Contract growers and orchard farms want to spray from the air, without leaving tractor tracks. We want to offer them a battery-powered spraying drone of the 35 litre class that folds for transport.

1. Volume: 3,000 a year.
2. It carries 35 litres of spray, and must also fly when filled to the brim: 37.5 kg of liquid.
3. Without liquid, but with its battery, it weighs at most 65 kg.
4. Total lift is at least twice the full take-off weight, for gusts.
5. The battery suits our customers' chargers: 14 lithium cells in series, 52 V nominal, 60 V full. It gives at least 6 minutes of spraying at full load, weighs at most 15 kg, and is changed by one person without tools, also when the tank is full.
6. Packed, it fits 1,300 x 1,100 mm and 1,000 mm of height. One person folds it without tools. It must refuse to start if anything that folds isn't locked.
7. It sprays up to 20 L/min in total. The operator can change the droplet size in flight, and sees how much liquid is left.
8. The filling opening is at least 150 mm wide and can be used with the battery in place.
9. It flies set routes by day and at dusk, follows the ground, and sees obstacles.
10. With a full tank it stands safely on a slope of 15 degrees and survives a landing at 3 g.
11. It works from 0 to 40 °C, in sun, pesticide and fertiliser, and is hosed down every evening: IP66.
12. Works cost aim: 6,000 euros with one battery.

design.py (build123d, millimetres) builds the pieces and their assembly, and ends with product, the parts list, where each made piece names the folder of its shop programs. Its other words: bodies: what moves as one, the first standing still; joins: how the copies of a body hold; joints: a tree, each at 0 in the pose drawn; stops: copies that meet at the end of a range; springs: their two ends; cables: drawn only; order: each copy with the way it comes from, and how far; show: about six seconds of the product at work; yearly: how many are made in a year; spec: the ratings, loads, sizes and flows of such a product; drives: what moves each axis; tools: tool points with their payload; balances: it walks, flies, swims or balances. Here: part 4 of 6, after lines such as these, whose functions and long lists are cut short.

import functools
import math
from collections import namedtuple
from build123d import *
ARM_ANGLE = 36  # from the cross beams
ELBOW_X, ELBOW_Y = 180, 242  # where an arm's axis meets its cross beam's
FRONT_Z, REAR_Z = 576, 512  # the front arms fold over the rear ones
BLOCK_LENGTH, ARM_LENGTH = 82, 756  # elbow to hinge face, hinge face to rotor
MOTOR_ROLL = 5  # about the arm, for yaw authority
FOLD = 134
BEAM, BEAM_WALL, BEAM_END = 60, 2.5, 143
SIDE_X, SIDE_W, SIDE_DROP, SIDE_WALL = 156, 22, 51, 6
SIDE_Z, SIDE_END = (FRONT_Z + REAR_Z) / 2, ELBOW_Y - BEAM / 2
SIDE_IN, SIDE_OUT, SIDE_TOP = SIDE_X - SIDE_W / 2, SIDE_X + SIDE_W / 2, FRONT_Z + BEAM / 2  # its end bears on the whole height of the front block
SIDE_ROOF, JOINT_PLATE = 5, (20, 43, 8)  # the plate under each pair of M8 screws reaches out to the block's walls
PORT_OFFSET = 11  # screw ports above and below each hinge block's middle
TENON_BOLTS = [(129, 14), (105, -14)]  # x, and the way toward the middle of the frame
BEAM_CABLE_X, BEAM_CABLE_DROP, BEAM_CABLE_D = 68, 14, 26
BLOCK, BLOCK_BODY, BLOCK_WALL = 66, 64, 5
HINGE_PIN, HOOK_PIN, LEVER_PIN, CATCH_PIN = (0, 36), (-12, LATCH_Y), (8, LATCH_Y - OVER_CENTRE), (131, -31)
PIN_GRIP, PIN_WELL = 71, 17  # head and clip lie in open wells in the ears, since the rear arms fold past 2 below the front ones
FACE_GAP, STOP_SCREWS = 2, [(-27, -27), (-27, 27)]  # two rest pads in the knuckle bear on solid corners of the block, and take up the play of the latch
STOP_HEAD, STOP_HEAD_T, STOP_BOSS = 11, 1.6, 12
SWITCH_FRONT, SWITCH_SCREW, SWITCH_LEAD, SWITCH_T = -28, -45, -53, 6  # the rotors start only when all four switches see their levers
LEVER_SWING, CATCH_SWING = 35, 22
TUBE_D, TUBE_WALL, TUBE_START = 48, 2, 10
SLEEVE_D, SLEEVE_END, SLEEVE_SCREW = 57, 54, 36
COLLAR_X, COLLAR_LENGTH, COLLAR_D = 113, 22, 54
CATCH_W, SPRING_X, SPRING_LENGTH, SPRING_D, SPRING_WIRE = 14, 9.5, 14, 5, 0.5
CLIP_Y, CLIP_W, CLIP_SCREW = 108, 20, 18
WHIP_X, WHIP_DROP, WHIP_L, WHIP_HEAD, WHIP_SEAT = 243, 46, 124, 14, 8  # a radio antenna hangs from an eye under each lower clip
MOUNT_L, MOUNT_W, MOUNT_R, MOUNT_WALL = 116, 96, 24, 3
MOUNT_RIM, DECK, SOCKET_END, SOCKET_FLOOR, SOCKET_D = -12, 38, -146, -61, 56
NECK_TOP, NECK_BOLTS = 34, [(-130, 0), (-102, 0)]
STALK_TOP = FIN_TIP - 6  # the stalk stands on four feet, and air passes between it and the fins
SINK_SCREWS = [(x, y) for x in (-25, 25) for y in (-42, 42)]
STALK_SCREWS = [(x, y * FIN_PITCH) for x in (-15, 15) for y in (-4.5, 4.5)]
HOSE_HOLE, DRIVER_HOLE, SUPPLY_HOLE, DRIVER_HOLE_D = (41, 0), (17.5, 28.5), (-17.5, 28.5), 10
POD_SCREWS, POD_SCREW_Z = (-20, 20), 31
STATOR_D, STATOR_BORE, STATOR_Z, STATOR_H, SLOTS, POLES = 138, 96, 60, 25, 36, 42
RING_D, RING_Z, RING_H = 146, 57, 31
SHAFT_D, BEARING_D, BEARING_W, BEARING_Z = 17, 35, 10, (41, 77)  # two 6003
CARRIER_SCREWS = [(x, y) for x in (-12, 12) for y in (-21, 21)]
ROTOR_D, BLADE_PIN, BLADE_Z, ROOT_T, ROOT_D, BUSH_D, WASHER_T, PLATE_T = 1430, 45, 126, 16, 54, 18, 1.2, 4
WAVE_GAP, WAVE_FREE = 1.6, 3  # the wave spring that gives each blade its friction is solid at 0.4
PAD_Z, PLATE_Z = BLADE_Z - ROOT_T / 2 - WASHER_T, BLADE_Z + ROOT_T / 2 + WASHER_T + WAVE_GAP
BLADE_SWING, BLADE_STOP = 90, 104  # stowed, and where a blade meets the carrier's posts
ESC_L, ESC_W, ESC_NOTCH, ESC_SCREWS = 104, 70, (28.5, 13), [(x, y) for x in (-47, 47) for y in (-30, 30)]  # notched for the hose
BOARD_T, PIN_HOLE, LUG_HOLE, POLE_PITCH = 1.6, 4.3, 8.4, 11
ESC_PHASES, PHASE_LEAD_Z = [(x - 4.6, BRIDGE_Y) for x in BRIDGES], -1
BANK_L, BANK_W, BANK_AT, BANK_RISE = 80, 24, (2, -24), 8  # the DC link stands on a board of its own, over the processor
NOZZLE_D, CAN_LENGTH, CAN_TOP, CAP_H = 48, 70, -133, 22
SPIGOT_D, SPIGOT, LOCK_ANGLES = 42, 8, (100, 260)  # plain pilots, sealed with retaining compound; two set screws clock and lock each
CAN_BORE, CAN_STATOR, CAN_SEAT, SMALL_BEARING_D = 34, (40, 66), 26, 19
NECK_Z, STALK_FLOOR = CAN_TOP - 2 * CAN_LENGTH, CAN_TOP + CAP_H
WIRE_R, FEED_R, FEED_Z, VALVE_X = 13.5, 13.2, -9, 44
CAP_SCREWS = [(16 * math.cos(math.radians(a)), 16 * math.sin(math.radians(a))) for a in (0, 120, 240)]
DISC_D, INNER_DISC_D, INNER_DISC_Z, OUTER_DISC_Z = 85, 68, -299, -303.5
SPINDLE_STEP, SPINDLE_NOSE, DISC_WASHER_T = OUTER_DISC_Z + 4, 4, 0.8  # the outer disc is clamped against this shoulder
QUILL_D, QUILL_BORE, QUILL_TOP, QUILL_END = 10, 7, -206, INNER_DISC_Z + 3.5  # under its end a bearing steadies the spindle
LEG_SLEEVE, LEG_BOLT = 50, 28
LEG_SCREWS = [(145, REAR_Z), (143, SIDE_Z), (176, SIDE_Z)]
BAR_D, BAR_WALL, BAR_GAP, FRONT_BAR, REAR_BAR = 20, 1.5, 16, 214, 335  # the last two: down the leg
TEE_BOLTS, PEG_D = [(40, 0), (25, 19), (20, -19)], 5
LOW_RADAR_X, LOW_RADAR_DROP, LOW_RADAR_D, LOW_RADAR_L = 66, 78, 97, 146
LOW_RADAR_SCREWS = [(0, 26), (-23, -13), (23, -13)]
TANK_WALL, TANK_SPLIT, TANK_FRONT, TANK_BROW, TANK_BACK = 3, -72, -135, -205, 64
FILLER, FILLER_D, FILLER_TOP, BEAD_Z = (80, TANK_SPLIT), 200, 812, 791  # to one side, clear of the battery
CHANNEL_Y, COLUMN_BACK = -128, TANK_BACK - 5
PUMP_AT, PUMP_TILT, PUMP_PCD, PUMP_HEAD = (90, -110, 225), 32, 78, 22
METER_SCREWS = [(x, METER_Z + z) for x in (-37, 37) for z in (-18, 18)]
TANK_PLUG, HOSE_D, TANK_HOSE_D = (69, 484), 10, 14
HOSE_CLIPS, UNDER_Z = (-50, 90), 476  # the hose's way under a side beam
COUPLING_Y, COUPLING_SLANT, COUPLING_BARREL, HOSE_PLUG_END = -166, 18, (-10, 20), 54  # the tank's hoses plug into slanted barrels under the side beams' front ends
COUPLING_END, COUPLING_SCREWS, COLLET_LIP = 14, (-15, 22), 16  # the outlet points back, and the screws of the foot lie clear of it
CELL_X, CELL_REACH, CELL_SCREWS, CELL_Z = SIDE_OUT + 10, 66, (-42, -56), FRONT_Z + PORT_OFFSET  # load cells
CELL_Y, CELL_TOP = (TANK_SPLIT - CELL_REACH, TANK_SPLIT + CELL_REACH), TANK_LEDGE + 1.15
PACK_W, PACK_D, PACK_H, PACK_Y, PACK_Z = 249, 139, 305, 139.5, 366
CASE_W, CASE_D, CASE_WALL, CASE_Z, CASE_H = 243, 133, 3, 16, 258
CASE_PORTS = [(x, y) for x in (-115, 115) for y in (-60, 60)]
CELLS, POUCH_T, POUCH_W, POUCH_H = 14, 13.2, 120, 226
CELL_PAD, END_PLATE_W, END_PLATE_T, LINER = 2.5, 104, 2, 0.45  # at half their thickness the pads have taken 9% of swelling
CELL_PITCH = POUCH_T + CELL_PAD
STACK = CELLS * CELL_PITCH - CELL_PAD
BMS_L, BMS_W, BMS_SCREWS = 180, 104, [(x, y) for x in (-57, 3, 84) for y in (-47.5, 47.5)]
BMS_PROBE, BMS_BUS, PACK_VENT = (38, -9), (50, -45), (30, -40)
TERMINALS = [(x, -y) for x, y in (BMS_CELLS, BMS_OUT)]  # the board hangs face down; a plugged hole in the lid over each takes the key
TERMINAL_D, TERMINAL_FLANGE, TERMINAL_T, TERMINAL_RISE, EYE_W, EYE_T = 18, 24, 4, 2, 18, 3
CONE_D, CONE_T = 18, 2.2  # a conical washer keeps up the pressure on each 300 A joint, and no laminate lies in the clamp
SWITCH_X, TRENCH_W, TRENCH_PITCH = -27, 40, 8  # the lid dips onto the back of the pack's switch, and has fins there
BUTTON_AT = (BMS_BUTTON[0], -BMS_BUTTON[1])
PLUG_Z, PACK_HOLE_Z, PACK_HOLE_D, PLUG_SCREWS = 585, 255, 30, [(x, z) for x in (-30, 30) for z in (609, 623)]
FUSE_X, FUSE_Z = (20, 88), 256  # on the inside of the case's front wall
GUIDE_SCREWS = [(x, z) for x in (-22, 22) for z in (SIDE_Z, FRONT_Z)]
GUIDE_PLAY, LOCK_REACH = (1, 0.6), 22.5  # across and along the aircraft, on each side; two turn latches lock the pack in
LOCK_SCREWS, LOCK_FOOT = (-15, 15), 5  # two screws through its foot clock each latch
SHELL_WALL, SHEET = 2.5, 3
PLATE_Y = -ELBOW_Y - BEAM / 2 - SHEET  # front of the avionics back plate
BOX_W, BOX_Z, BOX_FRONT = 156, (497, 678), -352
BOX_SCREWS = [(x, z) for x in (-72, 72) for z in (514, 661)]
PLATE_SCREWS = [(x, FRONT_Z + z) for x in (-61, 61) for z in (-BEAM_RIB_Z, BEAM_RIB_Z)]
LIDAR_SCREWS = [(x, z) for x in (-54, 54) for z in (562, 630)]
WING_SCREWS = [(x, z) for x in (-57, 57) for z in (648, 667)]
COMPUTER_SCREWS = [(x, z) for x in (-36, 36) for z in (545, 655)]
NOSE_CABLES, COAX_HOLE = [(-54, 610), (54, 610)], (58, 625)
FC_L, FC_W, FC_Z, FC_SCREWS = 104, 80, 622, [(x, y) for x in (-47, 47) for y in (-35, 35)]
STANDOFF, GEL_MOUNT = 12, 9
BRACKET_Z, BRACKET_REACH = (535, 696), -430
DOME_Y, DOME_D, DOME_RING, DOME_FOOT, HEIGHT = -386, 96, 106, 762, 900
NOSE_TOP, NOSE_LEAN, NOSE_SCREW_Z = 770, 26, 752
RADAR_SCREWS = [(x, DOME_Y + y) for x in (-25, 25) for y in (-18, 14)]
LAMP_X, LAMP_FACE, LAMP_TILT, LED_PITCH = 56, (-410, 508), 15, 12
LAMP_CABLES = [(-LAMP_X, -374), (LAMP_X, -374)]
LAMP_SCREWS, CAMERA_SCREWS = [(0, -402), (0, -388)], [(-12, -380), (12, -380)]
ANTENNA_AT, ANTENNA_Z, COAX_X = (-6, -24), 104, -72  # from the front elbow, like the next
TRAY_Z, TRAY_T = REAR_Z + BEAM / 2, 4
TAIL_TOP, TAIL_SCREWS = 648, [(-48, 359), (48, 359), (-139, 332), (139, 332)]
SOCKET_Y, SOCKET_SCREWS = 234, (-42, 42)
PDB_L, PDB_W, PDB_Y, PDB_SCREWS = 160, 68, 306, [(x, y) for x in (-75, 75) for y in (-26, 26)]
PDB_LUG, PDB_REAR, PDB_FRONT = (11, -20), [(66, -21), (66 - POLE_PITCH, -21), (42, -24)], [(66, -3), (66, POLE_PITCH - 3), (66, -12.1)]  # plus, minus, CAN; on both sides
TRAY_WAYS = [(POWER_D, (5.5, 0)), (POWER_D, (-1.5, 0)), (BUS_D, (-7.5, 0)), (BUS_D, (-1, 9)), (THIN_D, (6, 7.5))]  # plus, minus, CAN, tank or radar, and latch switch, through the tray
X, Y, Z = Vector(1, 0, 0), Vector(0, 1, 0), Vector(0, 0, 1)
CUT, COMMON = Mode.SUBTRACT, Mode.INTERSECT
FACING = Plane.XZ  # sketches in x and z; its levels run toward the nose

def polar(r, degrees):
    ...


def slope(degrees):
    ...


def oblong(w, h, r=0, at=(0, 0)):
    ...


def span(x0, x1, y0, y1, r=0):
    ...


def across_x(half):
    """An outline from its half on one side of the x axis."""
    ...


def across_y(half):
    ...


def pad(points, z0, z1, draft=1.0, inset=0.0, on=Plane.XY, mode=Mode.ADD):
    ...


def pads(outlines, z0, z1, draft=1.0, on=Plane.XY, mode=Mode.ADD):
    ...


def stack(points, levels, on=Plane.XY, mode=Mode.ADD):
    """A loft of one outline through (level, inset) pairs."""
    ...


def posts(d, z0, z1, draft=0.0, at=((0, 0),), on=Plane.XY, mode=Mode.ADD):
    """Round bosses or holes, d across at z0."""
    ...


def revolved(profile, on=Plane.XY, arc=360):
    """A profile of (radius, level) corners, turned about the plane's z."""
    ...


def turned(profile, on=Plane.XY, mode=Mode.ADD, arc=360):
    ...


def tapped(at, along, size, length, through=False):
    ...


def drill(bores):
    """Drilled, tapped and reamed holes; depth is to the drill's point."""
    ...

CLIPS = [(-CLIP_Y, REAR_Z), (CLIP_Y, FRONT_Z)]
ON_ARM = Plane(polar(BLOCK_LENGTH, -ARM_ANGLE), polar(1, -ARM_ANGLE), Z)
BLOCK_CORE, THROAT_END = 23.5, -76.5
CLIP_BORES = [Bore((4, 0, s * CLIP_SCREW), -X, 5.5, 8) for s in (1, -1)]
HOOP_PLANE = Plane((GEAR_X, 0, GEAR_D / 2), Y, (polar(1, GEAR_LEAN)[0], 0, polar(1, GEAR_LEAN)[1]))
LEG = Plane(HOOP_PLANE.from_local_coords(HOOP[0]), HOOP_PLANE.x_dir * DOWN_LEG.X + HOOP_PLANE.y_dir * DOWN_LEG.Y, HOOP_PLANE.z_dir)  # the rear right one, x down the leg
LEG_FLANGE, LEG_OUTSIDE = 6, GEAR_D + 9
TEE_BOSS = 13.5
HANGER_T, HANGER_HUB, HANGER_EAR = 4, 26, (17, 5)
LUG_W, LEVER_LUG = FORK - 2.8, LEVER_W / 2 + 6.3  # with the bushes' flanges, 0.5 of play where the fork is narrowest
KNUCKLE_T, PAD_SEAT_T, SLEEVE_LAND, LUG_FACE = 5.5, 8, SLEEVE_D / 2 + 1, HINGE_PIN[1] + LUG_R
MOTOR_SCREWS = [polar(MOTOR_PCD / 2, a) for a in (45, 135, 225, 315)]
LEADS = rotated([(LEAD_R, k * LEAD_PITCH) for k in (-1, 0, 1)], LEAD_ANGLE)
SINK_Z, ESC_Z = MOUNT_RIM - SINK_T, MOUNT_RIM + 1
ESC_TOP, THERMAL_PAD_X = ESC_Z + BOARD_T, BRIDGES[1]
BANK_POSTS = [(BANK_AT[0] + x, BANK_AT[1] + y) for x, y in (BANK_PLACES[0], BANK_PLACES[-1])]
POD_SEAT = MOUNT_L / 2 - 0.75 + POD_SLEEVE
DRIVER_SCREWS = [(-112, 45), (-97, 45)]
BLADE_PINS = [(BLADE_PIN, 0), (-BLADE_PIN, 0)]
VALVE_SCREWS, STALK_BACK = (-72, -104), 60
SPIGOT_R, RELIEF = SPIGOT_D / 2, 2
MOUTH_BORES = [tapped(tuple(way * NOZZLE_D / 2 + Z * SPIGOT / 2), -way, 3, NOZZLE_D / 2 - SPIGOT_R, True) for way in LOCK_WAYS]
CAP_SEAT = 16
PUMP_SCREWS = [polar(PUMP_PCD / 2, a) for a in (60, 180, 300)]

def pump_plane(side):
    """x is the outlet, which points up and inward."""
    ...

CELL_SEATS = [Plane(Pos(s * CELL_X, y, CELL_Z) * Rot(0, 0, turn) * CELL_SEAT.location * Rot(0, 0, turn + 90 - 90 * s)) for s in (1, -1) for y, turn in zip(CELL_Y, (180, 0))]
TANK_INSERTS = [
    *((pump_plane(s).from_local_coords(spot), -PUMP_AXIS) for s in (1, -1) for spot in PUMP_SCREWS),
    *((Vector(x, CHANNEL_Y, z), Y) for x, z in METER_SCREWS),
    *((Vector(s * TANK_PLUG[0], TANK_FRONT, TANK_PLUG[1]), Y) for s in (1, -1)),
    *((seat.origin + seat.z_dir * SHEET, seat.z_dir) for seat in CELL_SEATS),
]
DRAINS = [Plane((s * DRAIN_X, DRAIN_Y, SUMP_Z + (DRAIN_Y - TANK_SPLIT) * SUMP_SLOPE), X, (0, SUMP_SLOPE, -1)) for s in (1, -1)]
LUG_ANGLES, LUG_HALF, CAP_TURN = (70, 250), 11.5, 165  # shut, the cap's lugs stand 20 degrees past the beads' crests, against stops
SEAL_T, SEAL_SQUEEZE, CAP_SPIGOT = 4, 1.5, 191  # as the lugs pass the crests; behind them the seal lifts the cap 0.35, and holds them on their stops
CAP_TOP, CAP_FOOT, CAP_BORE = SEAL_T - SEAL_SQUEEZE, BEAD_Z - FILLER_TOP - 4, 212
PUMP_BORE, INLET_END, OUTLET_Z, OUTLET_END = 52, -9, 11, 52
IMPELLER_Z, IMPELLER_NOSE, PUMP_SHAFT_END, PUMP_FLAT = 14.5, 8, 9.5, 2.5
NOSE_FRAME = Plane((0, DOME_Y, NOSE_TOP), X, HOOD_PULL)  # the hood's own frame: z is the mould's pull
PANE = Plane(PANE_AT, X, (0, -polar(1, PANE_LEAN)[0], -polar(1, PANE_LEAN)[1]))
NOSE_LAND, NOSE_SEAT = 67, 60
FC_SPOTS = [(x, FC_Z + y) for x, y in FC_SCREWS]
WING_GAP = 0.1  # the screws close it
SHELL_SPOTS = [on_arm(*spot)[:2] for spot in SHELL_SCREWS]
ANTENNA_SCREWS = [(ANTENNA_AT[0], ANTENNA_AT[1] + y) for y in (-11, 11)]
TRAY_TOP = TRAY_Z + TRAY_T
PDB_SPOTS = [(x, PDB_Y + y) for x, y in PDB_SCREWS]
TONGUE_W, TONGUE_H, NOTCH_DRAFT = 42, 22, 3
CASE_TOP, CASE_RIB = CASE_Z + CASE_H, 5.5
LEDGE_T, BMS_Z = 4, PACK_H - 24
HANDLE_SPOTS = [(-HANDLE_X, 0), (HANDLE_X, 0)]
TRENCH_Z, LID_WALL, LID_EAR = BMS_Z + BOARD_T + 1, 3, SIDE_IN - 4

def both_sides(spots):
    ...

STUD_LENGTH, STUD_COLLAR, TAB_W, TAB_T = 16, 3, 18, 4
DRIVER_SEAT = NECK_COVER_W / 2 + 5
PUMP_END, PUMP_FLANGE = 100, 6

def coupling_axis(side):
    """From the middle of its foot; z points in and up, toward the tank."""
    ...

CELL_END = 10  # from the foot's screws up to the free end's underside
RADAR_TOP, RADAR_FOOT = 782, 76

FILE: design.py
RADAR_BORES = [*(tapped((x, y - DOME_Y, BRACKET_Z[1]), Z, 4, 9) for x, y in RADAR_SCREWS), *(tapped((s * 55.6, 0, NOSE_SCREW_Z), X * -s, 4, 11) for s in (1, -1))]


def make_top_radar():
    with BuildPart() as radar:
        turned([(0, BRACKET_Z[1]), (RADAR_FOOT / 2, BRACKET_Z[1]), (RADAR_FOOT / 2, 738), (49, 746), (DOME_RING / 2, DOME_FOOT - 4), (DOME_RING / 2, DOME_FOOT), (DOME_RING / 2 - SHELL_WALL - 0.2, DOME_FOOT), (DOME_RING / 2 - SHELL_WALL - 0.2, DOME_FOOT + 8), (40, DOME_FOOT + 8), (40, RADAR_TOP), (6.2, RADAR_TOP), (6.2, RADAR_TOP - 12), (0, RADAR_TOP - 12)])
        pad(across_y([(55.8, 746), (54.7, 758)]), -4.5, 4.5, 0, on=FACING)
        drill(RADAR_BORES)
    return radar.part


LIDAR_BACK = SHEET - BOX_FRONT


def make_lidar():
    with BuildPart() as lidar:
        pad(span(-40, 40, 545, 680, 6), LIDAR_BACK, 420, 0, on=FACING)
        pads([span(-62, 62, z - 7, z + 7, 5) for _, z in LIDAR_SCREWS[:2]], LIDAR_BACK, LIDAR_BACK + 4, 0, FACING)
        pad(span(-28, 28, 556, 670, 4), 420, 429, 0, on=FACING)
        posts(4.5, LIDAR_BACK, LIDAR_BACK + 4, at=LIDAR_SCREWS, on=FACING, mode=CUT)
    return lidar.part


LAMP = Plane((0, *LAMP_FACE), X, (0, -polar(1, LAMP_TILT)[0], -polar(1, LAMP_TILT)[1]))
LEDS = [(a * LED_PITCH / 2, b * LED_PITCH / 2) for a in (1, -1) for b in (1, -1)]
LAMP_BORES = [tapped((*spot, BRACKET_Z[0]), -Z, 3, 6) for spot in LAMP_SCREWS]


def make_lamp():
    with BuildPart() as lamp:
        stack(oblong(36, 46, 5), [(-26, 0), (-2, 0), (0, 2)], LAMP)
        pad(span(-12, 12, -408, -381, 2), 520, BRACKET_Z[0], 0)
        split(bisect_by=Plane.XY.offset(BRACKET_Z[0]), keep=Keep.BOTTOM)
        posts(9, 0, -2, at=LEDS, on=LAMP, mode=CUT)
        drill(LAMP_BORES)
    return lamp.part


def make_lens(d, high):
    with BuildPart() as lens:
        turned([(0, 0), (d / 2, 0), (d / 2, high, high * 0.6), (0, high)])
    return lens.part


CAMERA = Plane((0, -391, 487), X, (0, -polar(1, 35)[0], -polar(1, 35)[1]))
CAMERA_BORES = [tapped((*spot, BRACKET_Z[0]), -Z, 3, 6) for spot in CAMERA_SCREWS]


def make_camera():
    with BuildPart() as camera:
        stack(oblong(56, 36, 4), [(-26, 0), (-7, 0), (0, 7)], CAMERA)
        pad(span(-30, 30, -388, -362, 3), 503, BRACKET_Z[0], 0)
        posts(16, 0, -3, on=CAMERA, mode=CUT)
        drill(CAMERA_BORES)
    return camera.part


def make_computer():
    with BuildPart() as computer:
        pad(span(-46, 46, 556, 644, 4), -BOX_FRONT - 10, -BOX_FRONT - 34, 0, on=FACING)
        pad(span(-42, 42, 538, 662, 4), -BOX_FRONT - 10, -BOX_FRONT - 12, 0, on=FACING)
        posts(3.4, -BOX_FRONT - 10, -BOX_FRONT - 12, at=COMPUTER_SCREWS, on=FACING, mode=CUT)
    return computer.part


ANTENNA_BORES = [tapped((0, y - ANTENNA_AT[1], 0), Z, 3, 7) for x, y in ANTENNA_SCREWS]


def make_antenna():
    with BuildPart() as antenna:
        turned([(0, 0), (33, 0, 2), (32, 33, 2), (28, 35), (26, 70, 6), (0, 72)])
        drill(ANTENNA_BORES)
    return antenna.part


def make_whip():
    """About its screw, which points along y; the coax leaves the side of its head."""
    half = WHIP_HEAD / 2
    with BuildPart() as whip:
        pad(span(-half, half, -half - 1, half, 4), -half, half, 0, on=FACING)
        turned([(0, -half), (6.2, -half), (6, -24), (4.4, -30), (3.8, -WHIP_L, 3), (0, -WHIP_L)])
        posts(4.5, -half, half, on=FACING, mode=CUT)
        posts(8, WHIP_SEAT - half, half, on=FACING, mode=CUT)
    return whip.part


SOCKET_PINS, PLUG_FLANGE = (-27, -9, 9, 27), 5


PDB_TOP, TONGUE_END = TRAY_Z + STANDOFF + BOARD_T, 268
PDB_LUGS, TAB_Z = [(x, PDB_Y + y) for x, y in both_sides([PDB_LUG])], PDB_TOP + STUD_COLLAR


def make_battery_socket():
    """Its pins float by 2 each way and have cones; the signal contacts lie between them. Two copper tabs leave by the tongue."""
    with BuildPart() as socket:
        pad(oblong(72, 34, 4, (0, SOCKET_Y)), TRAY_TOP, PLUG_Z - 0.5, 0)
        pad(oblong(96, 14, 4, (0, SOCKET_Y)), TRAY_TOP, TRAY_TOP + 5.3, 0)
        pad(span(-TONGUE_W / 2, TONGUE_W / 2, SOCKET_Y, TONGUE_END), TRAY_TOP, TRAY_TOP + TONGUE_H - 0.2, 1, 0.2)
        add([revolved([(0, PLUG_Z - 1), (4, PLUG_Z - 1), (4, PLUG_Z + 12), (1.5, PLUG_Z + 16), (0, PLUG_Z + 16)], Plane((x, SOCKET_Y, 0))) for x in SOCKET_PINS])
        pads([span(x - TAB_W / 2, x + TAB_W / 2, SOCKET_Y, y + TAB_W / 2, 3) for x, y in PDB_LUGS], TAB_Z, TAB_Z + TAB_T, 0)
        posts(9, TAB_Z, TAB_Z + TAB_T, at=PDB_LUGS, mode=CUT)
        posts(4.5, TRAY_TOP, TRAY_TOP + 6, at=[(x, SOCKET_Y) for x in SOCKET_SCREWS], mode=CUT)
    return socket.part


def make_battery_plug():
    back = PACK_Y + CASE_D / 2
    with BuildPart() as plug:
        pad(span(-38, 38, back, SOCKET_Y + 18, 3), PLUG_Z, 639, 0)
        posts(8.04, PLUG_Z, PLUG_Z + 18, at=[(x, SOCKET_Y) for x in SOCKET_PINS], mode=CUT)
        posts(4.5, -back, -back - PLUG_FLANGE, at=PLUG_SCREWS, on=FACING, mode=CUT)
        posts(8, -back - PLUG_FLANGE, -SOCKET_Y - 18, at=PLUG_SCREWS, on=FACING, mode=CUT)
    return plug.part


def make_pouch_cell():
    with BuildPart() as cell:
        pad(oblong(POUCH_T, POUCH_W, 3), 0, POUCH_H, 0)
        pads([oblong(1, 30, 0, (0, y)) for y in (-30, 30)], POUCH_H, POUCH_H + 8, 0)
    return cell.part


def make_cell_liner():
    with BuildPart() as liner:
        pad(oblong(STACK, POUCH_W, 3), 0, POUCH_H, 0, -LINER)
        pad(oblong(STACK, POUCH_W, 3), 0, POUCH_H, 0, -0.05, mode=CUT)
    return liner.part


LOCK_H = PACK_Z + CASE_TOP + LEDGE_T - SIDE_TOP + 0.2


def make_lock_post():
    with BuildPart() as post:
        pad(oblong(18, 2 * LOCK_SCREWS[1] + 14, 6), 0, LOCK_FOOT, 0)
        posts(5.5, 0, LOCK_FOOT, at=[(0, y) for y in LOCK_SCREWS], mode=CUT)
        posts(16, LOCK_FOOT, LOCK_H)
        posts(8, LOCK_H, LOCK_H + 4)
    return post.part


def make_lock_cam():
    """The tongue points along x; the wing over it is for the fingers."""
    with BuildPart() as cam:
        pad(across_x([(LOCK_REACH, 6, 5), (0, 8), (-8, 8, 7)]), LOCK_H, LOCK_H + 5, 0)
        pad(span(-8, 16, -2.5, 2.5, 2), LOCK_H + 5, LOCK_H + 17, 0)
        posts(8.1, LOCK_H, LOCK_H + 4.2, mode=CUT)
    return cam.part


def make_fuse():
    with BuildPart() as fuse:
        pad(span(*FUSE_X, FUSE_Z - 10, FUSE_Z + 10, 3), CASE_D / 2 - CASE_WALL, CASE_D / 2 - CASE_WALL - 14, 0, on=FACING)
    return fuse.part


def make_power_button():
    with BuildPart() as button:
        turned([(0, -11), (6, -11), (6, 0), (8.5, 0), (8.5, 1.5), (5, 1.5), (5, 2.5), (0, 2.5)])
    return button.part


# ---------------------------------------------------------------- where each copy goes, and in what order
PLACES, BODIES, ORDER, JOINS = {}, {"frame": []}, [], []
JOINTS, STOPS, DRIVES, SPRINGS, CABLES = [], [], [], [], []
STOWED = {}  # blades laid together in line with their arms, and latches open


def numbers(vector):
    return [round(v, 4) for v in vector]


def pointing(at, way):
    """A place whose z axis points that way."""
    return Plane(at, z_dir=way).location


def join(kind, *copies):
    """Joins each of the other copies to the first."""
    JOINS.extend([other, copies[0], kind] for other in copies[1:])

class Station:
    """A frame of reference, the body that its copies belong to, and the list of steps that they go on."""

    def __init__(self, steps, place=Location(), body="frame"):
        self.steps, self.place, self.body = steps, place, body

    def moved(self, place=Location(), body=None):
        return Station(self.steps, self.place * place, body or self.body)

    def aside(self):
        return Station([], self.place, self.body)

    def point(self, *at):
        return numbers((self.place * Pos(*at)).position)

    def way(self, direction):
        return numbers(((self.place * Pos(Vector(direction))).position - self.place.position).normalized())

    def copy(self, name, place=Location(), body=None):
        PLACES.setdefault(name, []).append(self.place * place)
        copy = f"{name}-{len(PLACES[name])}"
        BODIES.setdefault(body or self.body, []).append(copy)
        return copy

    def step(self, copies, way, travel):
        """way is a direction, or a list of moves from the place outward."""
        words = {"path": [numbers(Vector(self.way(move)) * move.length) for move in way]} if isinstance(way, list) else {"from": self.way(way), "travel": travel}
        self.steps.append({"put": copies, **(words if self.steps else {})})

    def put(self, name, place=Location(), way=Z, travel=60, body=None):
        copy = self.copy(name, place, body)
        self.step([copy], way, travel)
        return copy

    def put_all(self, name, places, way=Z, travel=60):
        copies = [self.copy(name, place) for place in places]
        self.step(copies, way, travel)
        return copies

    def screws(self, name, spots, way, travel=40, then=None):
        """Screws, nuts or bushes that come from one side."""
        return self.put_all(name, [pointing(spot, way) for spot in spots], [way * travel, then] if then else way, travel)

    def pair(self, fixed, moving, place, body, way, travel, inner=Location()):
        """The two parts of a bearing or of a bought drive."""
        copies = [self.copy(fixed, place), self.copy(moving, place * inner, body)]
        self.step(copies, way, travel)
        return copies

    def mount(self, name, group, way, travel=60):
        ORDER.append({"group": name, "steps": group.steps})
        self.step(["@" + name], way, travel)

    def hinge(self, name, moves, at, axis, **words):
        JOINTS.append({"name": name, "type": "hinge", "on": self.body, "moves": moves, "at": self.point(*at), "axis": self.way(axis), **words})

    def drive(self, name, at, axis, by, rated, peak, rpm):
        self.hinge(name, name, at, axis)
        DRIVES.append({"joint": name, "by": by, "rated": rated, "peak": peak, "speed": rpm * 6})

    def run(self, *spots):
        return [(self.body, Vector(self.point(*spot))) for spot in spots]


def level(spots, z):
    return [(*spot, z) for spot in spots]


def upright(spots, y):
    return [(x, y, z) for x, z in spots]


# Each corner: side, end, and the rotor's angle as it stands.
CORNERS = {"front right": (1, -1, 58.7), "front left": (-1, -1, 134), "rear right": (1, 1, 121.4), "rear left": (-1, 1, 56.4)}
SHOP = Station(ORDER)


def block_place(side, end):
    return Plane((side * ELBOW_X, end * ELBOW_Y, REAR_Z if end > 0 else FRONT_Z), X * side, Z * -side * end).location


def build_frame():
    blocks = {}
    for end, z in ((-1, FRONT_Z), (1, REAR_Z)):
        line = SHOP if end < 0 else SHOP.aside()
        beam = line.put("Cross beam", Pos(0, end * ELBOW_Y, z) * Rot(90 + 90 * end, 0, 0))
        for side in (1, -1):
            blocks[side, end] = line.put("Hinge block", block_place(side, end), X * side)
            join("glue", beam, blocks[side, end])
        bolts = [(s * x, end * (ELBOW_Y - y)) for s in (1, -1) for x, y in TENON_BOLTS]
        holes = [(s * BEAM_CABLE_X, end * ELBOW_Y) for s in (1, -1)]
        if end > 0:
            tray = line.aside()
            plate = tray.put("Tail tray", Pos(0, 0, TRAY_Z))
            join("press", plate, *tray.put_all("Standoff", [Pos(*spot, TRAY_Z) for spot in PDB_SPOTS], -Z, 20))
            line.mount("tray", tray, Z, 30)
            join("press", plate, *line.put_all("Tray seal", [Pos(*spot, TRAY_TOP) * Rot(0, 0, 180 * k) for k, spot in enumerate(holes)], travel=20))
        line.screws("Button screw M6x14" if end > 0 else "Button screw M6x10", level(bolts, z + BEAM / 2 + TRAY_T * (end > 0)), Z, 20)
        line.screws("Button screw M6x10", level(bolts, z - BEAM / 2), -Z, 20)
        join("press", beam, *line.screws("Beam grommet", level(holes, z - BEAM / 2), -Z, 20))
        if end < 0:
            SHOP.put_all("Side beam", [Pos(s * SIDE_X, 0, SIDE_Z) for s in (1, -1)], Y)
        else:
            SHOP.mount("rear beam", line, Y, 60)
        for side in (1, -1):
            SHOP.put("Joint plate", Plane((side * SIDE_X, end * (ELBOW_Y - BLOCK_CORE), z), X, Y * end).location, [Y * end * 12, Vector(side, end * slope(ARM_ANGLE), 0) * 100])
        SHOP.screws("Screw M8x35", [(s * SIDE_X, end * (ELBOW_Y - BLOCK_CORE + JOINT_PLATE[2]), z + dz) for s in (1, -1) for dz in (-PORT_OFFSET, PORT_OFFSET)], Y * end, 90)
    return blocks


def leg_plane(side, end):
    flip = lambda v: Vector(side * v.X, end * v.Y, v.Z)
    return Plane(flip(LEG.origin), flip(LEG.x_dir), flip(LEG.z_dir))


def build_gear():
    for side in (1, -1):
        gear = SHOP.aside()
        hoop = gear.put("Gear hoop", Rot(0, 0, 90 - 90 * side) * HOOP_PLANE.location)
        for end in (1, -1):
            leg = gear.moved(leg_plane(side, end).location)
            join("glue", hoop, leg.put("Leg socket" if side == end else "Mirrored leg socket", way=-X))
            leg.screws("Button screw M4x6", [(LEG_BOLT, 0, LEG_OUTSIDE / 2)], Z)
        SHOP.mount(f"gear {side}", gear, X * side, 60)
        SHOP.screws("Button screw M6x14", [(side * (SIDE_OUT + LEG_FLANGE), s * y, z) for s in (1, -1) for y, z in LEG_SCREWS], X * side, 20)
    for end, down, name in ((-1, FRONT_BAR, "Front crossbar"), (1, REAR_BAR, "Rear crossbar")):
        leg = leg_plane(1, end)
        centre = leg.origin + leg.x_dir * down
        outward = X.cross(leg.x_dir).normalized() * end
        bar = SHOP.moved(Plane((0, centre.Y, centre.Z), X, outward).location)
        tees = [bar.moved(Pos(side * centre.X, 0, 0) * Rot(0, 0, 90 + 90 * side)) for side in (1, -1)]
        hands = [side * end for side in (1, -1)]
        halves = {1: "Tee half", -1: "Mirrored tee half"}
        for tee, hand in zip(tees, hands):
            tee.put(halves[-hand], Rot(180, 0, 0), -Z, 30)
        if end < 0:
            bar.put(name, travel=40)
        else:
            group = bar.aside()
            tube = group.put(name)
            hanger = Station(group.steps, Plane((LOW_RADAR_X, centre.Y, centre.Z), Y, X).location)
            join("clamp", tube, hanger.put("Radar hanger", travel=170))
            hanger.screws("Screw M4x16", [(-HANGER_EAR[1], HANGER_EAR[0], HANGER_HUB / 2)], -X)
            hanger.screws("Lock nut M4", [(HANGER_EAR[1], HANGER_EAR[0], HANGER_HUB / 2)], X, 20)
            radar = hanger.moved(Pos(0, -LOW_RADAR_DROP, 0))
            radar.drive("lower radar", (0, 0, 0), Z, radar.pair("Lower radar", "Lower scanner", Location(), "lower radar", -Z, 30, Pos(0, 0, -30) * Rot(180, 0, 0)), 0.05, 0.1, 900)
            radar.screws("Button screw M4x10", level(LOW_RADAR_SCREWS, HANGER_T), Z)
            bar.mount("rear crossbar", group, Z, 60)
        for tee, hand in zip(tees, hands):
            tee.put(halves[hand], travel=30)
            bolts = [(x, hand * y) for x, y in TEE_BOLTS]
            for screw, spots, z in (("Screw M4x35", bolts[:1], TEE_BOSS), ("Screw M4x20", bolts[1:], 7)):
                tee.screws(screw, level(spots, z), Z)
                tee.screws("Lock nut M4", level(spots, -z), -Z, 20)


def build_sides():
    guides, bushes = [], []
    for side in (1, -1):
        for end, (y, z) in zip((1, -1), CLIPS):
            clip = SHOP.moved(Plane((side * SIDE_OUT, y, z), X * side, Y * side).location)
            clip.put("Antenna clip" if end > 0 else "Arm clip", way=X)
            clip.screws("Button screw M5x10", [bore.at for bore in CLIP_BORES], X)
        whip = SHOP.moved(Pos(side * WHIP_X, -CLIP_Y - (CLIP_W + WHIP_HEAD) / 2, REAR_Z - WHIP_DROP))
        whip.put("Radio antenna", way=-Y, travel=20)
        whip.screws("Screw M4x35", [(0, WHIP_HEAD / 2 - WHIP_SEAT, 0)], -Y)
        whip.screws("Lock nut M4", [(0, WHIP_HEAD / 2 + CLIP_W, 0)], Y, 20)
        for y, turn in zip(CELL_Y, (180, 0)):
            cell = SHOP.moved(Pos(side * CELL_X, y, CELL_Z) * Rot(0, 0, turn))
            out = X * side * (-1 if turn else 1)
            beam = cell.put("Load cell", way=out)
            bushes.append(cell.put("Peg bush", pointing((0, 0, CELL_END), -Z), -Z, 20))
            join("glue", beam, bushes[-1])
            cell.screws("Button screw M5x30", [out * (CELL_X - SIDE_OUT) + Y * dy for dy in CELL_SCREWS], out)
        for name, y, screws in ((f"{'Right' if side > 0 else 'Left'} quick coupling", COUPLING_Y, COUPLING_SCREWS), *(("Hose clip", y, (0,)) for y in HOSE_CLIPS)):
            under = SHOP.moved(Pos(side * SIDE_X, y, SIDE_Z - SIDE_DROP))
            under.put(name, way=-Z)
            under.screws("Button screw M4x8", [(0, dy, -3) for dy in screws], -Z)
        guide = SHOP.moved(Plane((side * SIDE_IN, PACK_Y, 0), Y * -side, X * -side).location)
        guides.append(guide.put("Battery guide"))
        guide.screws("Button screw M5x8", level(GUIDE_SCREWS, 3), Z)
    return guides, bushes


def build_motor(corner, line, rotor):
    motor = line.aside()
    base = motor.put("Motor base")
    motor.pair("Motor bearing outer", "Motor bearing inner", Pos(0, 0, BEARING_Z[1]), rotor, -Z, 60)
    motor.put("Outer spacer", Pos(0, 0, BEARING_Z[0] + BEARING_W), -Z)
    motor.put("Inner spacer", Pos(0, 0, BEARING_Z[0] + BEARING_W), -Z, body=rotor)
    motor.pair("Motor bearing outer", "Motor bearing inner", Pos(0, 0, BEARING_Z[0]), rotor, -Z, 30)
    stator = motor.put("Stator", Pos(0, 0, STATOR_Z))
    join("glue", base, stator)
    join("press", base, motor.put("Lead grommet", way=-Z, travel=20))
    return motor, stator


def lock(joint, mouth, spigot):
    join("glue", mouth, spigot)
    for bore in MOUTH_BORES:
        joint.screws("Set screw", [bore.at], -bore.along, 15)


def build_nozzle(corner, pod):
    nozzle = pod.aside()
    inner, outer = f"{corner} inner disc", f"{corner} outer disc"
    low, high = nozzle.moved(Pos(0, 0, NECK_Z)), nozzle.moved(Pos(0, 0, NECK_Z + CAN_LENGTH))
    can = low.put("Motor can")
    upper_race = low.pair("Quill bearing outer", "Quill bearing inner", Pos(0, 0, CAN_SEAT), inner, Z, 60)
    stator = low.put("Nozzle stator")
    shaft = nozzle.moved(body=inner).aside()
    quill = shaft.put("Quill", Pos(0, 0, QUILL_END))
    rotor = shaft.put("Lower nozzle rotor", Pos(0, 0, NECK_Z))
    nozzle.mount(f"{corner} quill", shaft, Z, 110)
    neck = low.put("Nozzle neck", way=-Z)
    lock(low, can, neck)
    lower_race = low.pair("Quill bearing outer", "Quill bearing inner", Location(), inner, -Z, 30)
    join("press", quill, upper_race[1], lower_race[1])
    disc = nozzle.put("Inner disc", Pos(0, 0, INNER_DISC_Z), -Z, body=inner)
    join("glue", quill, rotor, disc)
    join("press", can, upper_race[0])
    join("press", neck, lower_race[0])
    join("glue", can, stator)
    low.put("Feed elbow", Pos(NOZZLE_D / 2, 0, FEED_Z), X, 20)
    nozzle.drive(inner, (0, 0, INNER_DISC_Z), Z, [stator, rotor], 0.12, 0.25, 19900)

    below, can = can, high.put("Motor can")
    lock(high, can, below)
    lower_race = high.pair("Spindle bearing outer", "Spindle bearing inner", Pos(0, 0, CAN_SEAT), outer, Z, 60)
    stator = high.put("Nozzle stator")
    shaft = nozzle.moved(body=outer).aside()
    spindle = shaft.put("Spindle")
    rotor = shaft.put("Upper nozzle rotor", Pos(0, 0, NECK_Z + CAN_LENGTH))
    nozzle.mount(f"{corner} spindle", shaft, Z, 200)
    top = nozzle.moved(Pos(0, 0, CAN_TOP)).aside()
    cap = top.put("Nozzle cap")
    upper_race = top.pair("Spindle bearing outer", "Spindle bearing inner", Pos(0, 0, CAP_SEAT - 6), outer, -Z, 30)
    nozzle.mount(f"{corner} nozzle cap", top, Z, 30)
    lock(nozzle.moved(Pos(0, 0, CAN_TOP)), cap, can)
    join("press", spindle, upper_race[1], lower_race[1])
    join("glue", spindle, rotor)
    join("press", can, lower_race[0])
    join("press", cap, upper_race[0])
    join("glue", can, stator)
    steady = nozzle.moved(body=inner).pair("Steady bearing outer", "Steady bearing inner", Pos(0, 0, INNER_DISC_Z), outer, -Z, 20)
    join("glue", disc, steady[0])
    join("press", spindle, steady[1])
    nozzle.put("Outer disc", Pos(0, 0, OUTER_DISC_Z), -Z, 20, outer)
    nozzle.moved(body=outer).screws("Disc washer", [(0, 0, OUTER_DISC_Z)], -Z, 20)
    nozzle.moved(body=outer).screws("Lock nut M4", [(0, 0, OUTER_DISC_Z - DISC_WASHER_T)], -Z, 20)
    nozzle.drive(outer, (0, 0, OUTER_DISC_Z), Z, [stator, rotor], 0.12, 0.25, 16700)

    join("press", cap, nozzle.put("Lead sleeve", Pos(-WIRE_R, 0, CAN_TOP + SPIGOT + RELIEF), travel=20))
    nozzle.put("Stalk")
    nozzle.screws("Button screw M4x8", level(CAP_SCREWS, STALK_FLOOR + 3), Z, 100)
    nozzle.put("Valve", travel=130)
    nozzle.put("Union nut", Pos(VALVE_X, 0, CAN_TOP - 6), -Z, 20)
    nozzle.screws("Button screw M3x8", [(STALK_BACK + 0.8 + (z - STALK_TOP) * slope(0.5), 0, z) for z in VALVE_SCREWS], X, 20)
    pod.mount(f"{corner} nozzle", nozzle, -Z, 40)
    for s in (1, -1):
        pod.screws("Screw M4x20", level([spot for spot in STALK_SCREWS if spot[1] * s > 0], STALK_TOP - 4), -Z, 30, Y * 80 * s)


def build_arm(corner, block):
    side, end, heading = CORNERS[corner]
    hand, arm, rotor = -side * end, f"{corner} arm", f"{corner} rotor"
    root = SHOP.moved(block_place(side, end) * ON_ARM.location)
    hinge = root.moved(body=arm).aside()
    pod = hinge.moved(Pos(ARM_LENGTH, 0, 0) * Rot(90 - 90 * hand - hand * MOTOR_ROLL, 0, 0))

    tube = pod.put("Arm tube" if hand > 0 else "Mirrored arm tube")
    collar = hinge.put("Latch collar", Pos(COLLAR_X, 0, 0), -X, 150)
    knuckle = hinge.put("Knuckle", way=-X)
    hinge.screws("Button screw M5x8", [(SLEEVE_SCREW, -SLEEVE_LAND, 0)], -Y, 20)
    stops = hinge.screws("Stop screw", [(STOP_HEAD_T - FACE_GAP, *spot) for spot in STOP_SCREWS], -X, 20)
    for s in (1, -1):
        join("press", knuckle, *hinge.screws("Hinge bush", [(*HINGE_PIN, s * LUG_W / 2)], Z * s, 20))
    seat = Vector(CATCH_PIN[0] + SPRING_X, -TUBE_D / 2, 0)
    spring = hinge.put("Catch spring", pointing(seat, -Y), -Y, 20)
    catch = hinge.put("Latch catch", Pos(*CATCH_PIN), -Y, 20, f"{corner} catch")
    join("press", collar, hinge.put("Catch pin", Pos(*CATCH_PIN, -10), travel=30))
    lever = hinge.put("Latch lever", Pos(*LEVER_PIN), [X * -3.2, Y * -60], body=f"{corner} lever")
    join("press", knuckle, hinge.put("Lever pin", Pos(*LEVER_PIN, -18)))
    SPRINGS.append({"copy": spring, "from": [arm, hinge.point(*seat)], "to": [f"{corner} catch", hinge.point(*(seat - Y * SPRING_LENGTH))]})

    join("press", tube, pod.put("Rear tube plug" if end > 0 else "Front tube plug", way=X, travel=30))
    mount = pod.put("Motor mount", way=X, travel=100)
    join("glue", tube, collar, knuckle, mount)
    motor, stator = build_motor(corner, pod, rotor)
    turn = (heading - math.degrees(math.atan2(*pod.way(X)[1::-1]))) % 180
    bell = pod.moved(Rot(0, 0, turn), rotor).aside()
    cup = bell.put("Motor bell")
    magnets = bell.put("Magnet ring", Pos(0, 0, RING_Z), -Z)
    join("glue", cup, magnets)
    join("press", cup, bell.put("Motor shaft", travel=80))
    motor.mount(f"{corner} bell", bell, Z, 70)
    motor.put("Thrust washer", Pos(0, 0, BEARING_Z[0] - 3), -Z, 20, rotor)
    motor.moved(body=rotor).screws("Screw M6x16", [(0, 0, BEARING_Z[0] - 3)], -Z)
    pod.mount(f"{corner} motor", motor, Z, 40)
    pod.screws("Screw M6x14", level(MOTOR_SCREWS, DECK - 4), -Z, 70)
    pod.drive(rotor, (0, 0, BLADE_Z), Z, [stator, magnets], 18, 36, 2500)

    controller = pod.aside()
    sink = controller.put("Heat sink")
    join("glue", sink, controller.put("Thermal pad", Pos(THERMAL_PAD_X, 0, MOUNT_RIM)))
    boards = controller.aside()
    board = boards.put("Motor board", Pos(0, 0, ESC_Z))
    phases = boards.put_all("Phase plug", [Plane((*spot, ESC_TOP), Vector(lead) - Vector(spot), Z).location for spot, lead in zip(ESC_PHASES, LEADS[::-1])], travel=20)
    feet = boards.put_all("Bus post", [Pos(*spot, ESC_TOP) for spot in BANK_POSTS], travel=20)
    join("solder", board, *phases, *feet, boards.put("Supply plug", travel=20))
    join("solder", boards.put("Capacitor board", Pos(*BANK_AT, ESC_TOP + BANK_RISE), travel=20), *feet)
    controller.mount(f"{corner} boards", boards, Z, 40)
    controller.screws("Button screw M3x6", level(ESC_SCREWS, ESC_TOP), Z)
    join("press", sink, controller.put("Hose grommet" if end > 0 else "Blind grommet", Pos(*HOSE_HOLE, MOUNT_RIM)))
    pod.mount(f"{corner} controller", controller, -Z, 50)
    pod.screws("Screw M4x12", level(SINK_SCREWS, SINK_Z), -Z)
    for seal, spot in (("Lead seal", DRIVER_HOLE), ("Supply seal", SUPPLY_HOLE)):
        join("press", mount, pod.put(seal if end > 0 else "Blind plug", Pos(-MOUNT_L / 2, *spot), -X, 20))
    pod.put("Pod", way=-Z, travel=100)
    pod.screws("Pod sleeve", [(POD_SEAT, y, POD_SCREW_Z) for y in POD_SCREWS], X)
    pod.screws("Button screw M3x20", [(POD_SEAT + 1, y, POD_SCREW_Z) for y in POD_SCREWS], X)
    pod.put("Neck cover")
    pod.screws("Screw M5x14", level(NECK_BOLTS, NECK_TOP + 3), Z, 50)
    if end > 0:
        pod.put("Right nozzle driver" if side > 0 else "Left nozzle driver", way=Y * hand)
        pod.screws("Tapping screw 2.2x13", [(x, hand * DRIVER_SEAT, z) for x, z in DRIVER_SCREWS], Y * hand, 50)
        build_nozzle(corner, pod)

    root.put("Latch switch", way=-Y, travel=20)
    root.screws("Button screw M3x10", [(SWITCH_SCREW, -BLOCK / 2 - SWITCH_T, 0)], -Y)
    root.mount(arm, hinge, X, 60)
    hook = root.put("Hook pin", Pos(*HOOK_PIN, -32.5), Z * hand, 75)
    pivot = root.moved(Pos(*HINGE_PIN) * Rot(90 - 90 * hand, 0, 0))
    join("snap", pivot.put("Hinge pin", Pos(0, 0, PIN_GRIP / 2), travel=90), pivot.put("Pin clip", Pos(0, 0, -PIN_GRIP / 2 - 1.3) * Rot(0, 0, -90), X, 20))
    join("press", block, hook)

    STOWED.update({rotor: round(90 - turn, 1), f"{corner} blade 1": -BLADE_SWING, f"{corner} blade 2": BLADE_SWING, f"{corner} catch": CATCH_SWING, f"{corner} lever": LEVER_SWING})
    hinge.hinge(f"{corner} catch", f"{corner} catch", (*CATCH_PIN, 0), Z, range=[0, CATCH_SWING], holds_by=[spring, catch])
    hinge.hinge(f"{corner} lever", f"{corner} lever", (*LEVER_PIN, 0), -Z, range=[0, LEVER_SWING], after={f"{corner} catch": CATCH_SWING}, holds_by=[catch, lever])
    root.hinge(f"{corner} fold", arm, (*HINGE_PIN, 0), Z, range=[0, FOLD], holds_by=[lever, hook])
    STOPS.append({"joint": f"{corner} fold", "at": 0, "between": [stops[0], block]})
    return Station(ORDER, hinge.place, arm), Station(ORDER, pod.place, arm), Station(ORDER, bell.place, rotor)


def build_rotor(corner, rotor):
    side, end, _ = CORNERS[corner]
    rotor.put("Blade carrier")
    rotor.put_all("Blade bush", [Pos(*spot, PAD_Z) for spot in BLADE_PINS])
    washers = rotor.put_all("Friction washer", [Pos(*spot, PAD_Z) for spot in BLADE_PINS])
    for k, spot in enumerate(BLADE_PINS):
        name = f"{corner} blade {k + 1}"
        blade = rotor.put("Clockwise blade" if side != end else "Anticlockwise blade", Pos(*spot, BLADE_Z) * Rot(0, 0, 180 * k), body=name)
        rotor.hinge(name, name, (*spot, BLADE_Z), Z, range=[-BLADE_STOP, BLADE_STOP], holds_by=[washers[k], blade])
    rotor.put_all("Friction washer", [Pos(*spot, BLADE_Z + ROOT_T / 2) for spot in BLADE_PINS])
    rotor.put_all("Wave washer", [Pos(*spot, PLATE_Z - WAVE_GAP) for spot in BLADE_PINS])
    rotor.put("Clamp plate", Pos(0, 0, PLATE_Z))
    rotor.screws("Button screw M5x45", level(CARRIER_SCREWS, PLATE_Z + PLATE_T), Z, 60)
    rotor.screws("Button screw M8x35", level(BLADE_PINS, PLATE_Z + PLATE_T), Z, 60)


def build_nose():
    sheet = SHOP.put("Back plate", FACING.offset(-PLATE_Y - SHEET).location, -Y, 40)
    SHOP.screws("Button screw M5x10", upright(PLATE_SCREWS, PLATE_Y), -Y)
    join("press", sheet, *SHOP.screws("Supply grommet", [(0, PLATE_Y, FRONT_Z - BEAM_CABLE_DROP)], -Y, 20))
    join("press", sheet, *SHOP.screws("Small grommet", [(s * COAX_HOLE[0], PLATE_Y + SHEET, COAX_HOLE[1]) for s in (1, -1)], Y, 20))
    SHOP.screws("Gel mount", upright(FC_SPOTS, PLATE_Y), -Y, 20)
    board_y = PLATE_Y - GEL_MOUNT
    SHOP.put("Flight board", Plane((0, board_y, FC_Z), X, -Y).location, -Y)
    SHOP.screws("Button screw M3x6", upright(FC_SPOTS, board_y - BOARD_T), -Y)
    box = SHOP.aside()
    box.put("Avionics box")
    box.put("Computer", way=Y, travel=90)
    box.screws("Button screw M3x6", upright(COMPUTER_SCREWS, BOX_FRONT + 12), Y, 90)
    SHOP.mount("avionics", box, -Y, 60)
    SHOP.screws("Screw M4x10", upright(BOX_SCREWS, PLATE_Y + SHEET), Y, 30)

    head = SHOP.aside()
    bracket = head.put("Nose bracket")
    join("press", bracket, *head.screws("Small grommet", level(LAMP_CABLES, BRACKET_Z[0] + SHEET), Z, 20))
    for side in (1, -1):
        lamp = head.moved(Pos(side * LAMP_X, 0, 0))
        join("glue", lamp.put("Lamp", way=-Z), *lamp.put_all("Lamp lens", [LAMP.location * Pos(*spot, -2) for spot in LEDS], LAMP.z_dir, 10))
        lamp.screws("Button screw M3x8", level(LAMP_SCREWS, BRACKET_Z[0] + SHEET), Z, 20)
    join("glue", head.put("Camera", way=-Z), head.put("Camera lens", CAMERA.location * Pos(0, 0, -3), CAMERA.z_dir, 10))
    head.screws("Button screw M3x8", level(CAMERA_SCREWS, BRACKET_Z[0] + SHEET), Z, 20)
    dome = head.moved(Pos(0, DOME_Y, 0))
    radar = dome.pair("Upper radar", "Upper scanner", Location(), "upper radar", Z, 30, Pos(0, 0, RADAR_TOP))
    dome.drive("upper radar", (0, 0, RADAR_TOP), Z, radar, 0.05, 0.1, 900)
    head.screws("Button screw M4x10", level(RADAR_SCREWS, BRACKET_Z[1] - SHEET), -Z, 20)
    join("glue", radar[0], dome.put("Radome", Pos(0, 0, DOME_FOOT), travel=130))
    SHOP.mount("sensor head", head, -Y, 60)
    join("press", bracket, *SHOP.screws("Nose grommet", upright(NOSE_CABLES, -LIDAR_BACK), -Y, 20))
    SHOP.screws("Screw M4x14", upright(WING_SCREWS, -LIDAR_BACK - WING_GAP - SHEET), -Y, 80)
    SHOP.put("Lidar", way=-Y, travel=90)
    SHOP.screws("Screw M4x14", upright(LIDAR_SCREWS, -LIDAR_BACK - 4), -Y, 80)

    for side, hand in ((1, "Right"), (-1, "Left")):
        elbow = SHOP.moved(Pos(side * ELBOW_X, -ELBOW_Y, FRONT_Z))
        own = lambda spots: [(side * x, y) for x, y in spots]
        upper = elbow.aside()
        upper.put(f"{hand} upper shoulder")
        upper.put("Satellite antenna", Pos(*own([ANTENNA_AT])[0], ANTENNA_Z))
        upper.screws("Button screw M3x8", level(own(ANTENNA_SCREWS), ANTENNA_Z - SHELL_WALL), -Z, 110)
        elbow.mount(f"{hand} upper shoulder", upper, Z, 70)
        elbow.screws("Button screw M4x8", level(own(SHELL_SPOTS), BLOCK / 2 + SHELL_WALL), Z, 20)
        elbow.put(f"{hand} lower shoulder", way=-Z, travel=50)
        elbow.screws("Button screw M4x8", level(own(SHELL_SPOTS), -BLOCK / 2 - SHELL_WALL), -Z, 20)
    hood = SHOP.put("Nose", NOSE_FRAME.location, [Z * 198, Y * -14, Z * 190])
    for s in (1, -1):
        SHOP.screws("Button screw M4x12", [(s * NOSE_SEAT, DOME_Y, NOSE_SCREW_Z)], X * s, 20)
    join("glue", hood, SHOP.put("Window", PANE.location, PANE.z_dir, 20))


def build_tail():
    boards = SHOP.aside()
    board = boards.put("Power board", Pos(0, PDB_Y, TRAY_Z + STANDOFF))
    places = [Plane((side * (a[0] + b[0]) / 2, PDB_Y + (a[1] + b[1]) / 2, PDB_TOP), (side * (a[0] - b[0]), a[1] - b[1], 0), Z).location for side in (1, -1) for a, b, _ in (PDB_REAR, PDB_FRONT)]
    join("solder", board, *boards.put_all("Arm plug", places, travel=20), *boards.put_all("Stud", [Pos(*spot, PDB_TOP) for spot in PDB_LUGS], Z, 20))
    SHOP.mount("power board", boards, Z)
    SHOP.screws("Button screw M3x6", level(PDB_SPOTS, PDB_TOP), Z)
    SHOP.put("Battery socket")
    SHOP.screws("Screw M4x10", [(x, SOCKET_Y, TRAY_TOP + 5.3) for x in SOCKET_SCREWS], Z, 60)
    SHOP.screws("Conical washer", level(PDB_LUGS, TAB_Z + TAB_T), Z)
    SHOP.screws("Stud nut", level(PDB_LUGS, TAB_Z + TAB_T + CONE_T), Z)
    bungs = [SHOP.put(f"{hand} lead bung") for hand in ("Right", "Left")]
    join("glue", SHOP.put("Tail cover", travel=110), *bungs)
    SHOP.screws("Button screw M4x8", level(TAIL_SCREWS, TRAY_TOP + 3), Z, 20)


def hose_end(side):
    return SHOP.moved(Pos(side * SIDE_X, COUPLING_Y, SIDE_Z - SIDE_DROP) * coupling_axis(side).location)

def build_tank(bushes):
    tank = SHOP.aside()
    shell = tank.put("Tank")
    for at, along in TANK_INSERTS:
        join("press", shell, *tank.screws("Insert M4", [at], -along, 15))
    for side, name in ((1, "right pump"), (-1, "left pump")):
        seat = tank.moved(pump_plane(side).location)
        join("press", shell, seat.put("Tank grommet", travel=20))
        pump = seat.aside()
        motor = pump.pair("Pump motor", "Pump shaft", Location(), name, Z, 0)
        pump.drive(name, (0, 0, IMPELLER_Z), Z, motor, 0.15, 0.3, 11500)
        pump.put("Pump O-ring", Pos(0, 0, PUMP_HEAD - 3), -Z, 20)
        pump.steps[-1]["in_place"] = "opened"
        pump.put("Impeller", way=-Z, travel=20, body=name)
        pump.moved(body=name).screws("Button screw M3x8", [(0, 0, IMPELLER_NOSE)], -Z, 20)
        head = pump.put("Pump head", way=-Z, travel=30)
        join("clamp", head, pump.put("Hose coupling", pointing((OUTLET_END - 12, 0, OUTLET_Z), X), X, 20))
        join("press", head, pump.put("Inlet screen", Pos(0, 0, INLET_END), -Z, 20))
        seat.mount(name, pump, Z, 90)
        seat.screws("Screw M4x35", level(PUMP_SCREWS, PUMP_HEAD + PUMP_FLANGE), Z, 80)
    join("press", shell, *tank.put_all("Drain plug", [drain.location for drain in DRAINS], DRAINS[0].z_dir, 20))
    tank.put("Flow meter", way=-Y)
    tank.screws("Button screw M4x10", upright(METER_SCREWS, CHANNEL_Y - 4), -Y, 50)
    plugs = [(s * TANK_PLUG[0], TANK_PLUG[1]) for s in (1, -1)]
    tank.screws("Tank plug", upright(plugs, TANK_FRONT), -Y)
    tank.screws("Button screw M4x10", upright(plugs, TANK_FRONT - 4), -Y)
    for seat, bush in zip(CELL_SEATS, bushes):
        foot = tank.moved(seat.location)
        foot.put("Tank saddle", way=-Z, travel=20)
        join("snap", bush, foot.put("Tank peg", way=-Z, travel=20))
    SHOP.mount("tank", tank, [Z * 16, Y * 30, Z * 700])

    for side, hand in ((1, "Right"), (-1, "Left")):
        join("snap", f"{hand} quick coupling-1", SHOP.put("Hose plug", hose_end(side).place, [coupling_axis(side).z_dir * 20, -Z * 60, -Y * 500]))
    join("rests", shell, SHOP.put("Filler basket", Pos(*FILLER), travel=150))
    filler = SHOP.moved(Pos(*FILLER, FILLER_TOP))
    lid = filler.moved(body="cap").aside()
    cap = lid.put("Tank cap")
    seal = lid.put("Cap seal", Pos(0, 0, -SEAL_SQUEEZE), -Z)
    join("press", cap, seal, lid.put("Cap vent", Pos(0, 0, CAP_TOP + 7.8), travel=20))
    filler.mount("cap", lid, Z, 40)
    ORDER[-1]["turn"] = {"at": filler.point(0, 0, 0), "axis": [0, 0, 1], "angle": 110}
    filler.hinge("cap", "cap", (0, 0, 0), Z, range=[0, CAP_TURN], holds_by=[seal, shell])  # a bayonet: from 60 degrees on it lifts off
    STOPS.extend({"joint": "cap", "at": angle, "between": [cap, shell]} for angle in (0, CAP_TURN))


def build_battery(guides):
    pack = SHOP.moved(Pos(0, PACK_Y, PACK_Z)).aside()
    case = pack.put("Battery case")
    join("press", case, *pack.screws("Pack grommet", [(0, CASE_D / 2 - CASE_WALL, PACK_HOLE_Z)], -Y, 20))
    base = pack.put("Battery base", way=-Z)
    pack.screws("Screw M5x16", level(CASE_PORTS, CASE_Z - 5), -Z)
    cells = pack.aside()
    layers = [cells.put("Cell pad" if k % 2 else "Cell", Pos((k - CELLS + 1) * CELL_PITCH / 2, 0, CASE_Z), X, 20) for k in range(2 * CELLS - 1)]
    for one, following in zip(layers, layers[1:]):
        join("glue", one, following)
    liner = cells.put("Cell liner", Pos(0, 0, CASE_Z), travel=240)
    join("glue", liner, layers[0], *(cells.put("End plate", Plane((s * (STACK / 2 + LINER), 0, CASE_Z), Y * s, X * s).location, X * s, 20) for s in (1, -1)))
    pack.mount("cells", cells, Z, 270)
    join("glue", base, layers[CELLS])
    join("glue", case, pack.put("Fuse", travel=40))
    rear = Station(pack.steps)
    rear.put("Battery plug", way=Y)
    rear.screws("Button screw M4x10", upright(PLUG_SCREWS, PACK_Y + CASE_D / 2 + PLUG_FLANGE), Y, 60)
    pack.put_all("Bar eye", [pointing(spot, -Z) for spot in level(TERMINALS, BMS_Z - TERMINAL_T)])
    top = pack.aside()
    lid = top.put("Battery lid")
    handle = top.aside()
    handle.put("Battery handle", FACING.location * Pos(0, PACK_H, 0))
    handle.put_all("Handle nut", [Pos(*spot, PACK_H) for spot in HANDLE_SPOTS], -Z, 30)
    top.mount("handle", handle, Z, 30)
    top.screws("Handle nut", level(HANDLE_SPOTS, PACK_H - LID_WALL), -Z)
    top.put("Power button", Pos(*BUTTON_AT, PACK_H))
    top.put("Pack vent", Pos(*PACK_VENT, PACK_H))
    top.screws("Button nut", level([BUTTON_AT, PACK_VENT], PACK_H - LID_WALL), -Z)
    join("glue", lid, top.put("Switch pad", Pos(SWITCH_X, 0, TRENCH_Z - 1.25), -Z))
    boards = top.aside()
    board = boards.put("Battery board", Pos(0, 0, BMS_Z + BOARD_T) * Rot(180, 0, 0))
    join("solder", board, *boards.put_all("Terminal bush", [Pos(*spot, BMS_Z) * Rot(180, 0, turn) for spot, turn in zip(TERMINALS, (0, 90))], -Z, 20))
    top.mount("battery board", boards, -Z)
    top.screws("Button screw M3x6", level(BMS_SCREWS, BMS_Z), -Z)
    pack.mount("battery lid", top, Z, 40)
    pack.screws("Screw M5x16", level(CASE_PORTS, CASE_TOP + LEDGE_T), Z)
    pack.screws("Conical washer", level(TERMINALS, BMS_Z + BOARD_T + TERMINAL_RISE), Z)
    pack.screws("Screw M8x20", level(TERMINALS, BMS_Z + BOARD_T + TERMINAL_RISE + CONE_T), Z, 50)
    join("press", lid, *pack.screws("Blind grommet", level(TERMINALS, PACK_H), Z, 20))
    SHOP.mount("battery", pack, Z, 450)
    join("snap", lid, *guides)
    for side, name in ((1, "right battery latch"), (-1, "left battery latch")):
        lock = SHOP.moved(Pos(side * SIDE_X, PACK_Y, SIDE_TOP) * Rot(0, 0, 90 + 90 * side))
        lock.hinge(name, name, (0, 0, LOCK_H), Z, range=[0, 90], holds_by=lock.pair("Battery latch post", "Battery latch cam", Location(), name, Z, 30))
        lock.screws("Button screw M5x10", [(0, y, LOCK_FOOT) for y in LOCK_SCREWS], Z, 60)


BLOCKS = build_frame()
GUIDES, BUSHES = build_sides()
ARMS = {corner: build_arm(corner, BLOCKS[side, end]) for corner, (side, end, _) in CORNERS.items()}
build_nose()
build_gear()
build_tail()
build_tank(BUSHES)
for corner, (_, _, rotor) in ARMS.items():
    build_rotor(corner, rotor)
build_battery(GUIDES)
FRONT_FOLDED, REAR_FOLDED = ({f"{end} {side} fold": FOLD for side in ("right", "left")} for end in ("front", "rear"))
for joint in JOINTS:
    if joint["name"].endswith("fold"):
        joint["after"] = STOWED | (FRONT_FOLDED if joint["name"] in REAR_FOLDED else {})


# ---------------------------------------------------------------- cables and hoses
SLACK_R, SLACK_FROM, SLACK_STEP = 17, 100, 35  # three loose turns in each arm pay out the 70 that its fold takes
FC_FACE, BAR_T = PLATE_Y - GEL_MOUNT - BOARD_T, 5  # the pack's leads are flat bars, 22 wide with their sleeves
RED, BLACK, GREY = "red rubber", "black rubber", "#77726e rubber"


def cable(d, *legs, finish=BLACK):
    """Straight runs between corners, joined by bends of three diameters' radius."""
    corners = [corner for leg in legs for corner in leg]
    spots = [spot for _, spot in corners]
    ways = [(b - a).normalized() for a, b in zip(spots, spots[1:])]
    through = [(corners[0][0], spots[0], ways[0])]
    for (body, spot), come, go in zip(corners[1:], ways, ways[1:]):
        run = max(3.05 * d * slope(come.get_angle(go) / 2), d / 2)
        through += [(body, spot - come * run, come), (body, spot + go * run, go)]
    through.append((corners[-1][0], spots[-1], ways[-1]))
    CABLES.append({"d": d, "finish": finish, "through": [[body, numbers(spot), numbers(way)] for body, spot, way in through]})


def sided(side, *spots):
    return SHOP.run(*[(side * x, y, z) for x, y, z in spots])


def on_power_board(spot, lift=0.0):
    return spot[0], PDB_Y + spot[1], PDB_TOP + lift


def through_tray(way, z, toward=1):
    x, y = TRAY_WAYS[way][1]
    return BEAM_CABLE_X + x, ELBOW_Y + toward * y, z


def on_motor_board(spot, lift=0.0):
    return *spot, ESC_TOP + lift


def along_arm(corner, rise, at_mount):
    """From the tenon, past the hinge pin and down the tube, to the motor mount."""
    side, end, _ = CORNERS[corner]
    hinge, pod, _ = ARMS[corner]
    z = -side * end * rise
    slack = [(SLACK_FROM + k * SLACK_STEP, *polar(SLACK_R, 8 * z + 90 * k)) for k in range(13)]
    return [*Station(ORDER, hinge.place).run((-BLOCK_LENGTH, 0, z), (-40, 7, z)), *hinge.run((50, 7, z), *slack), *pod.run((-175, *at_mount))]
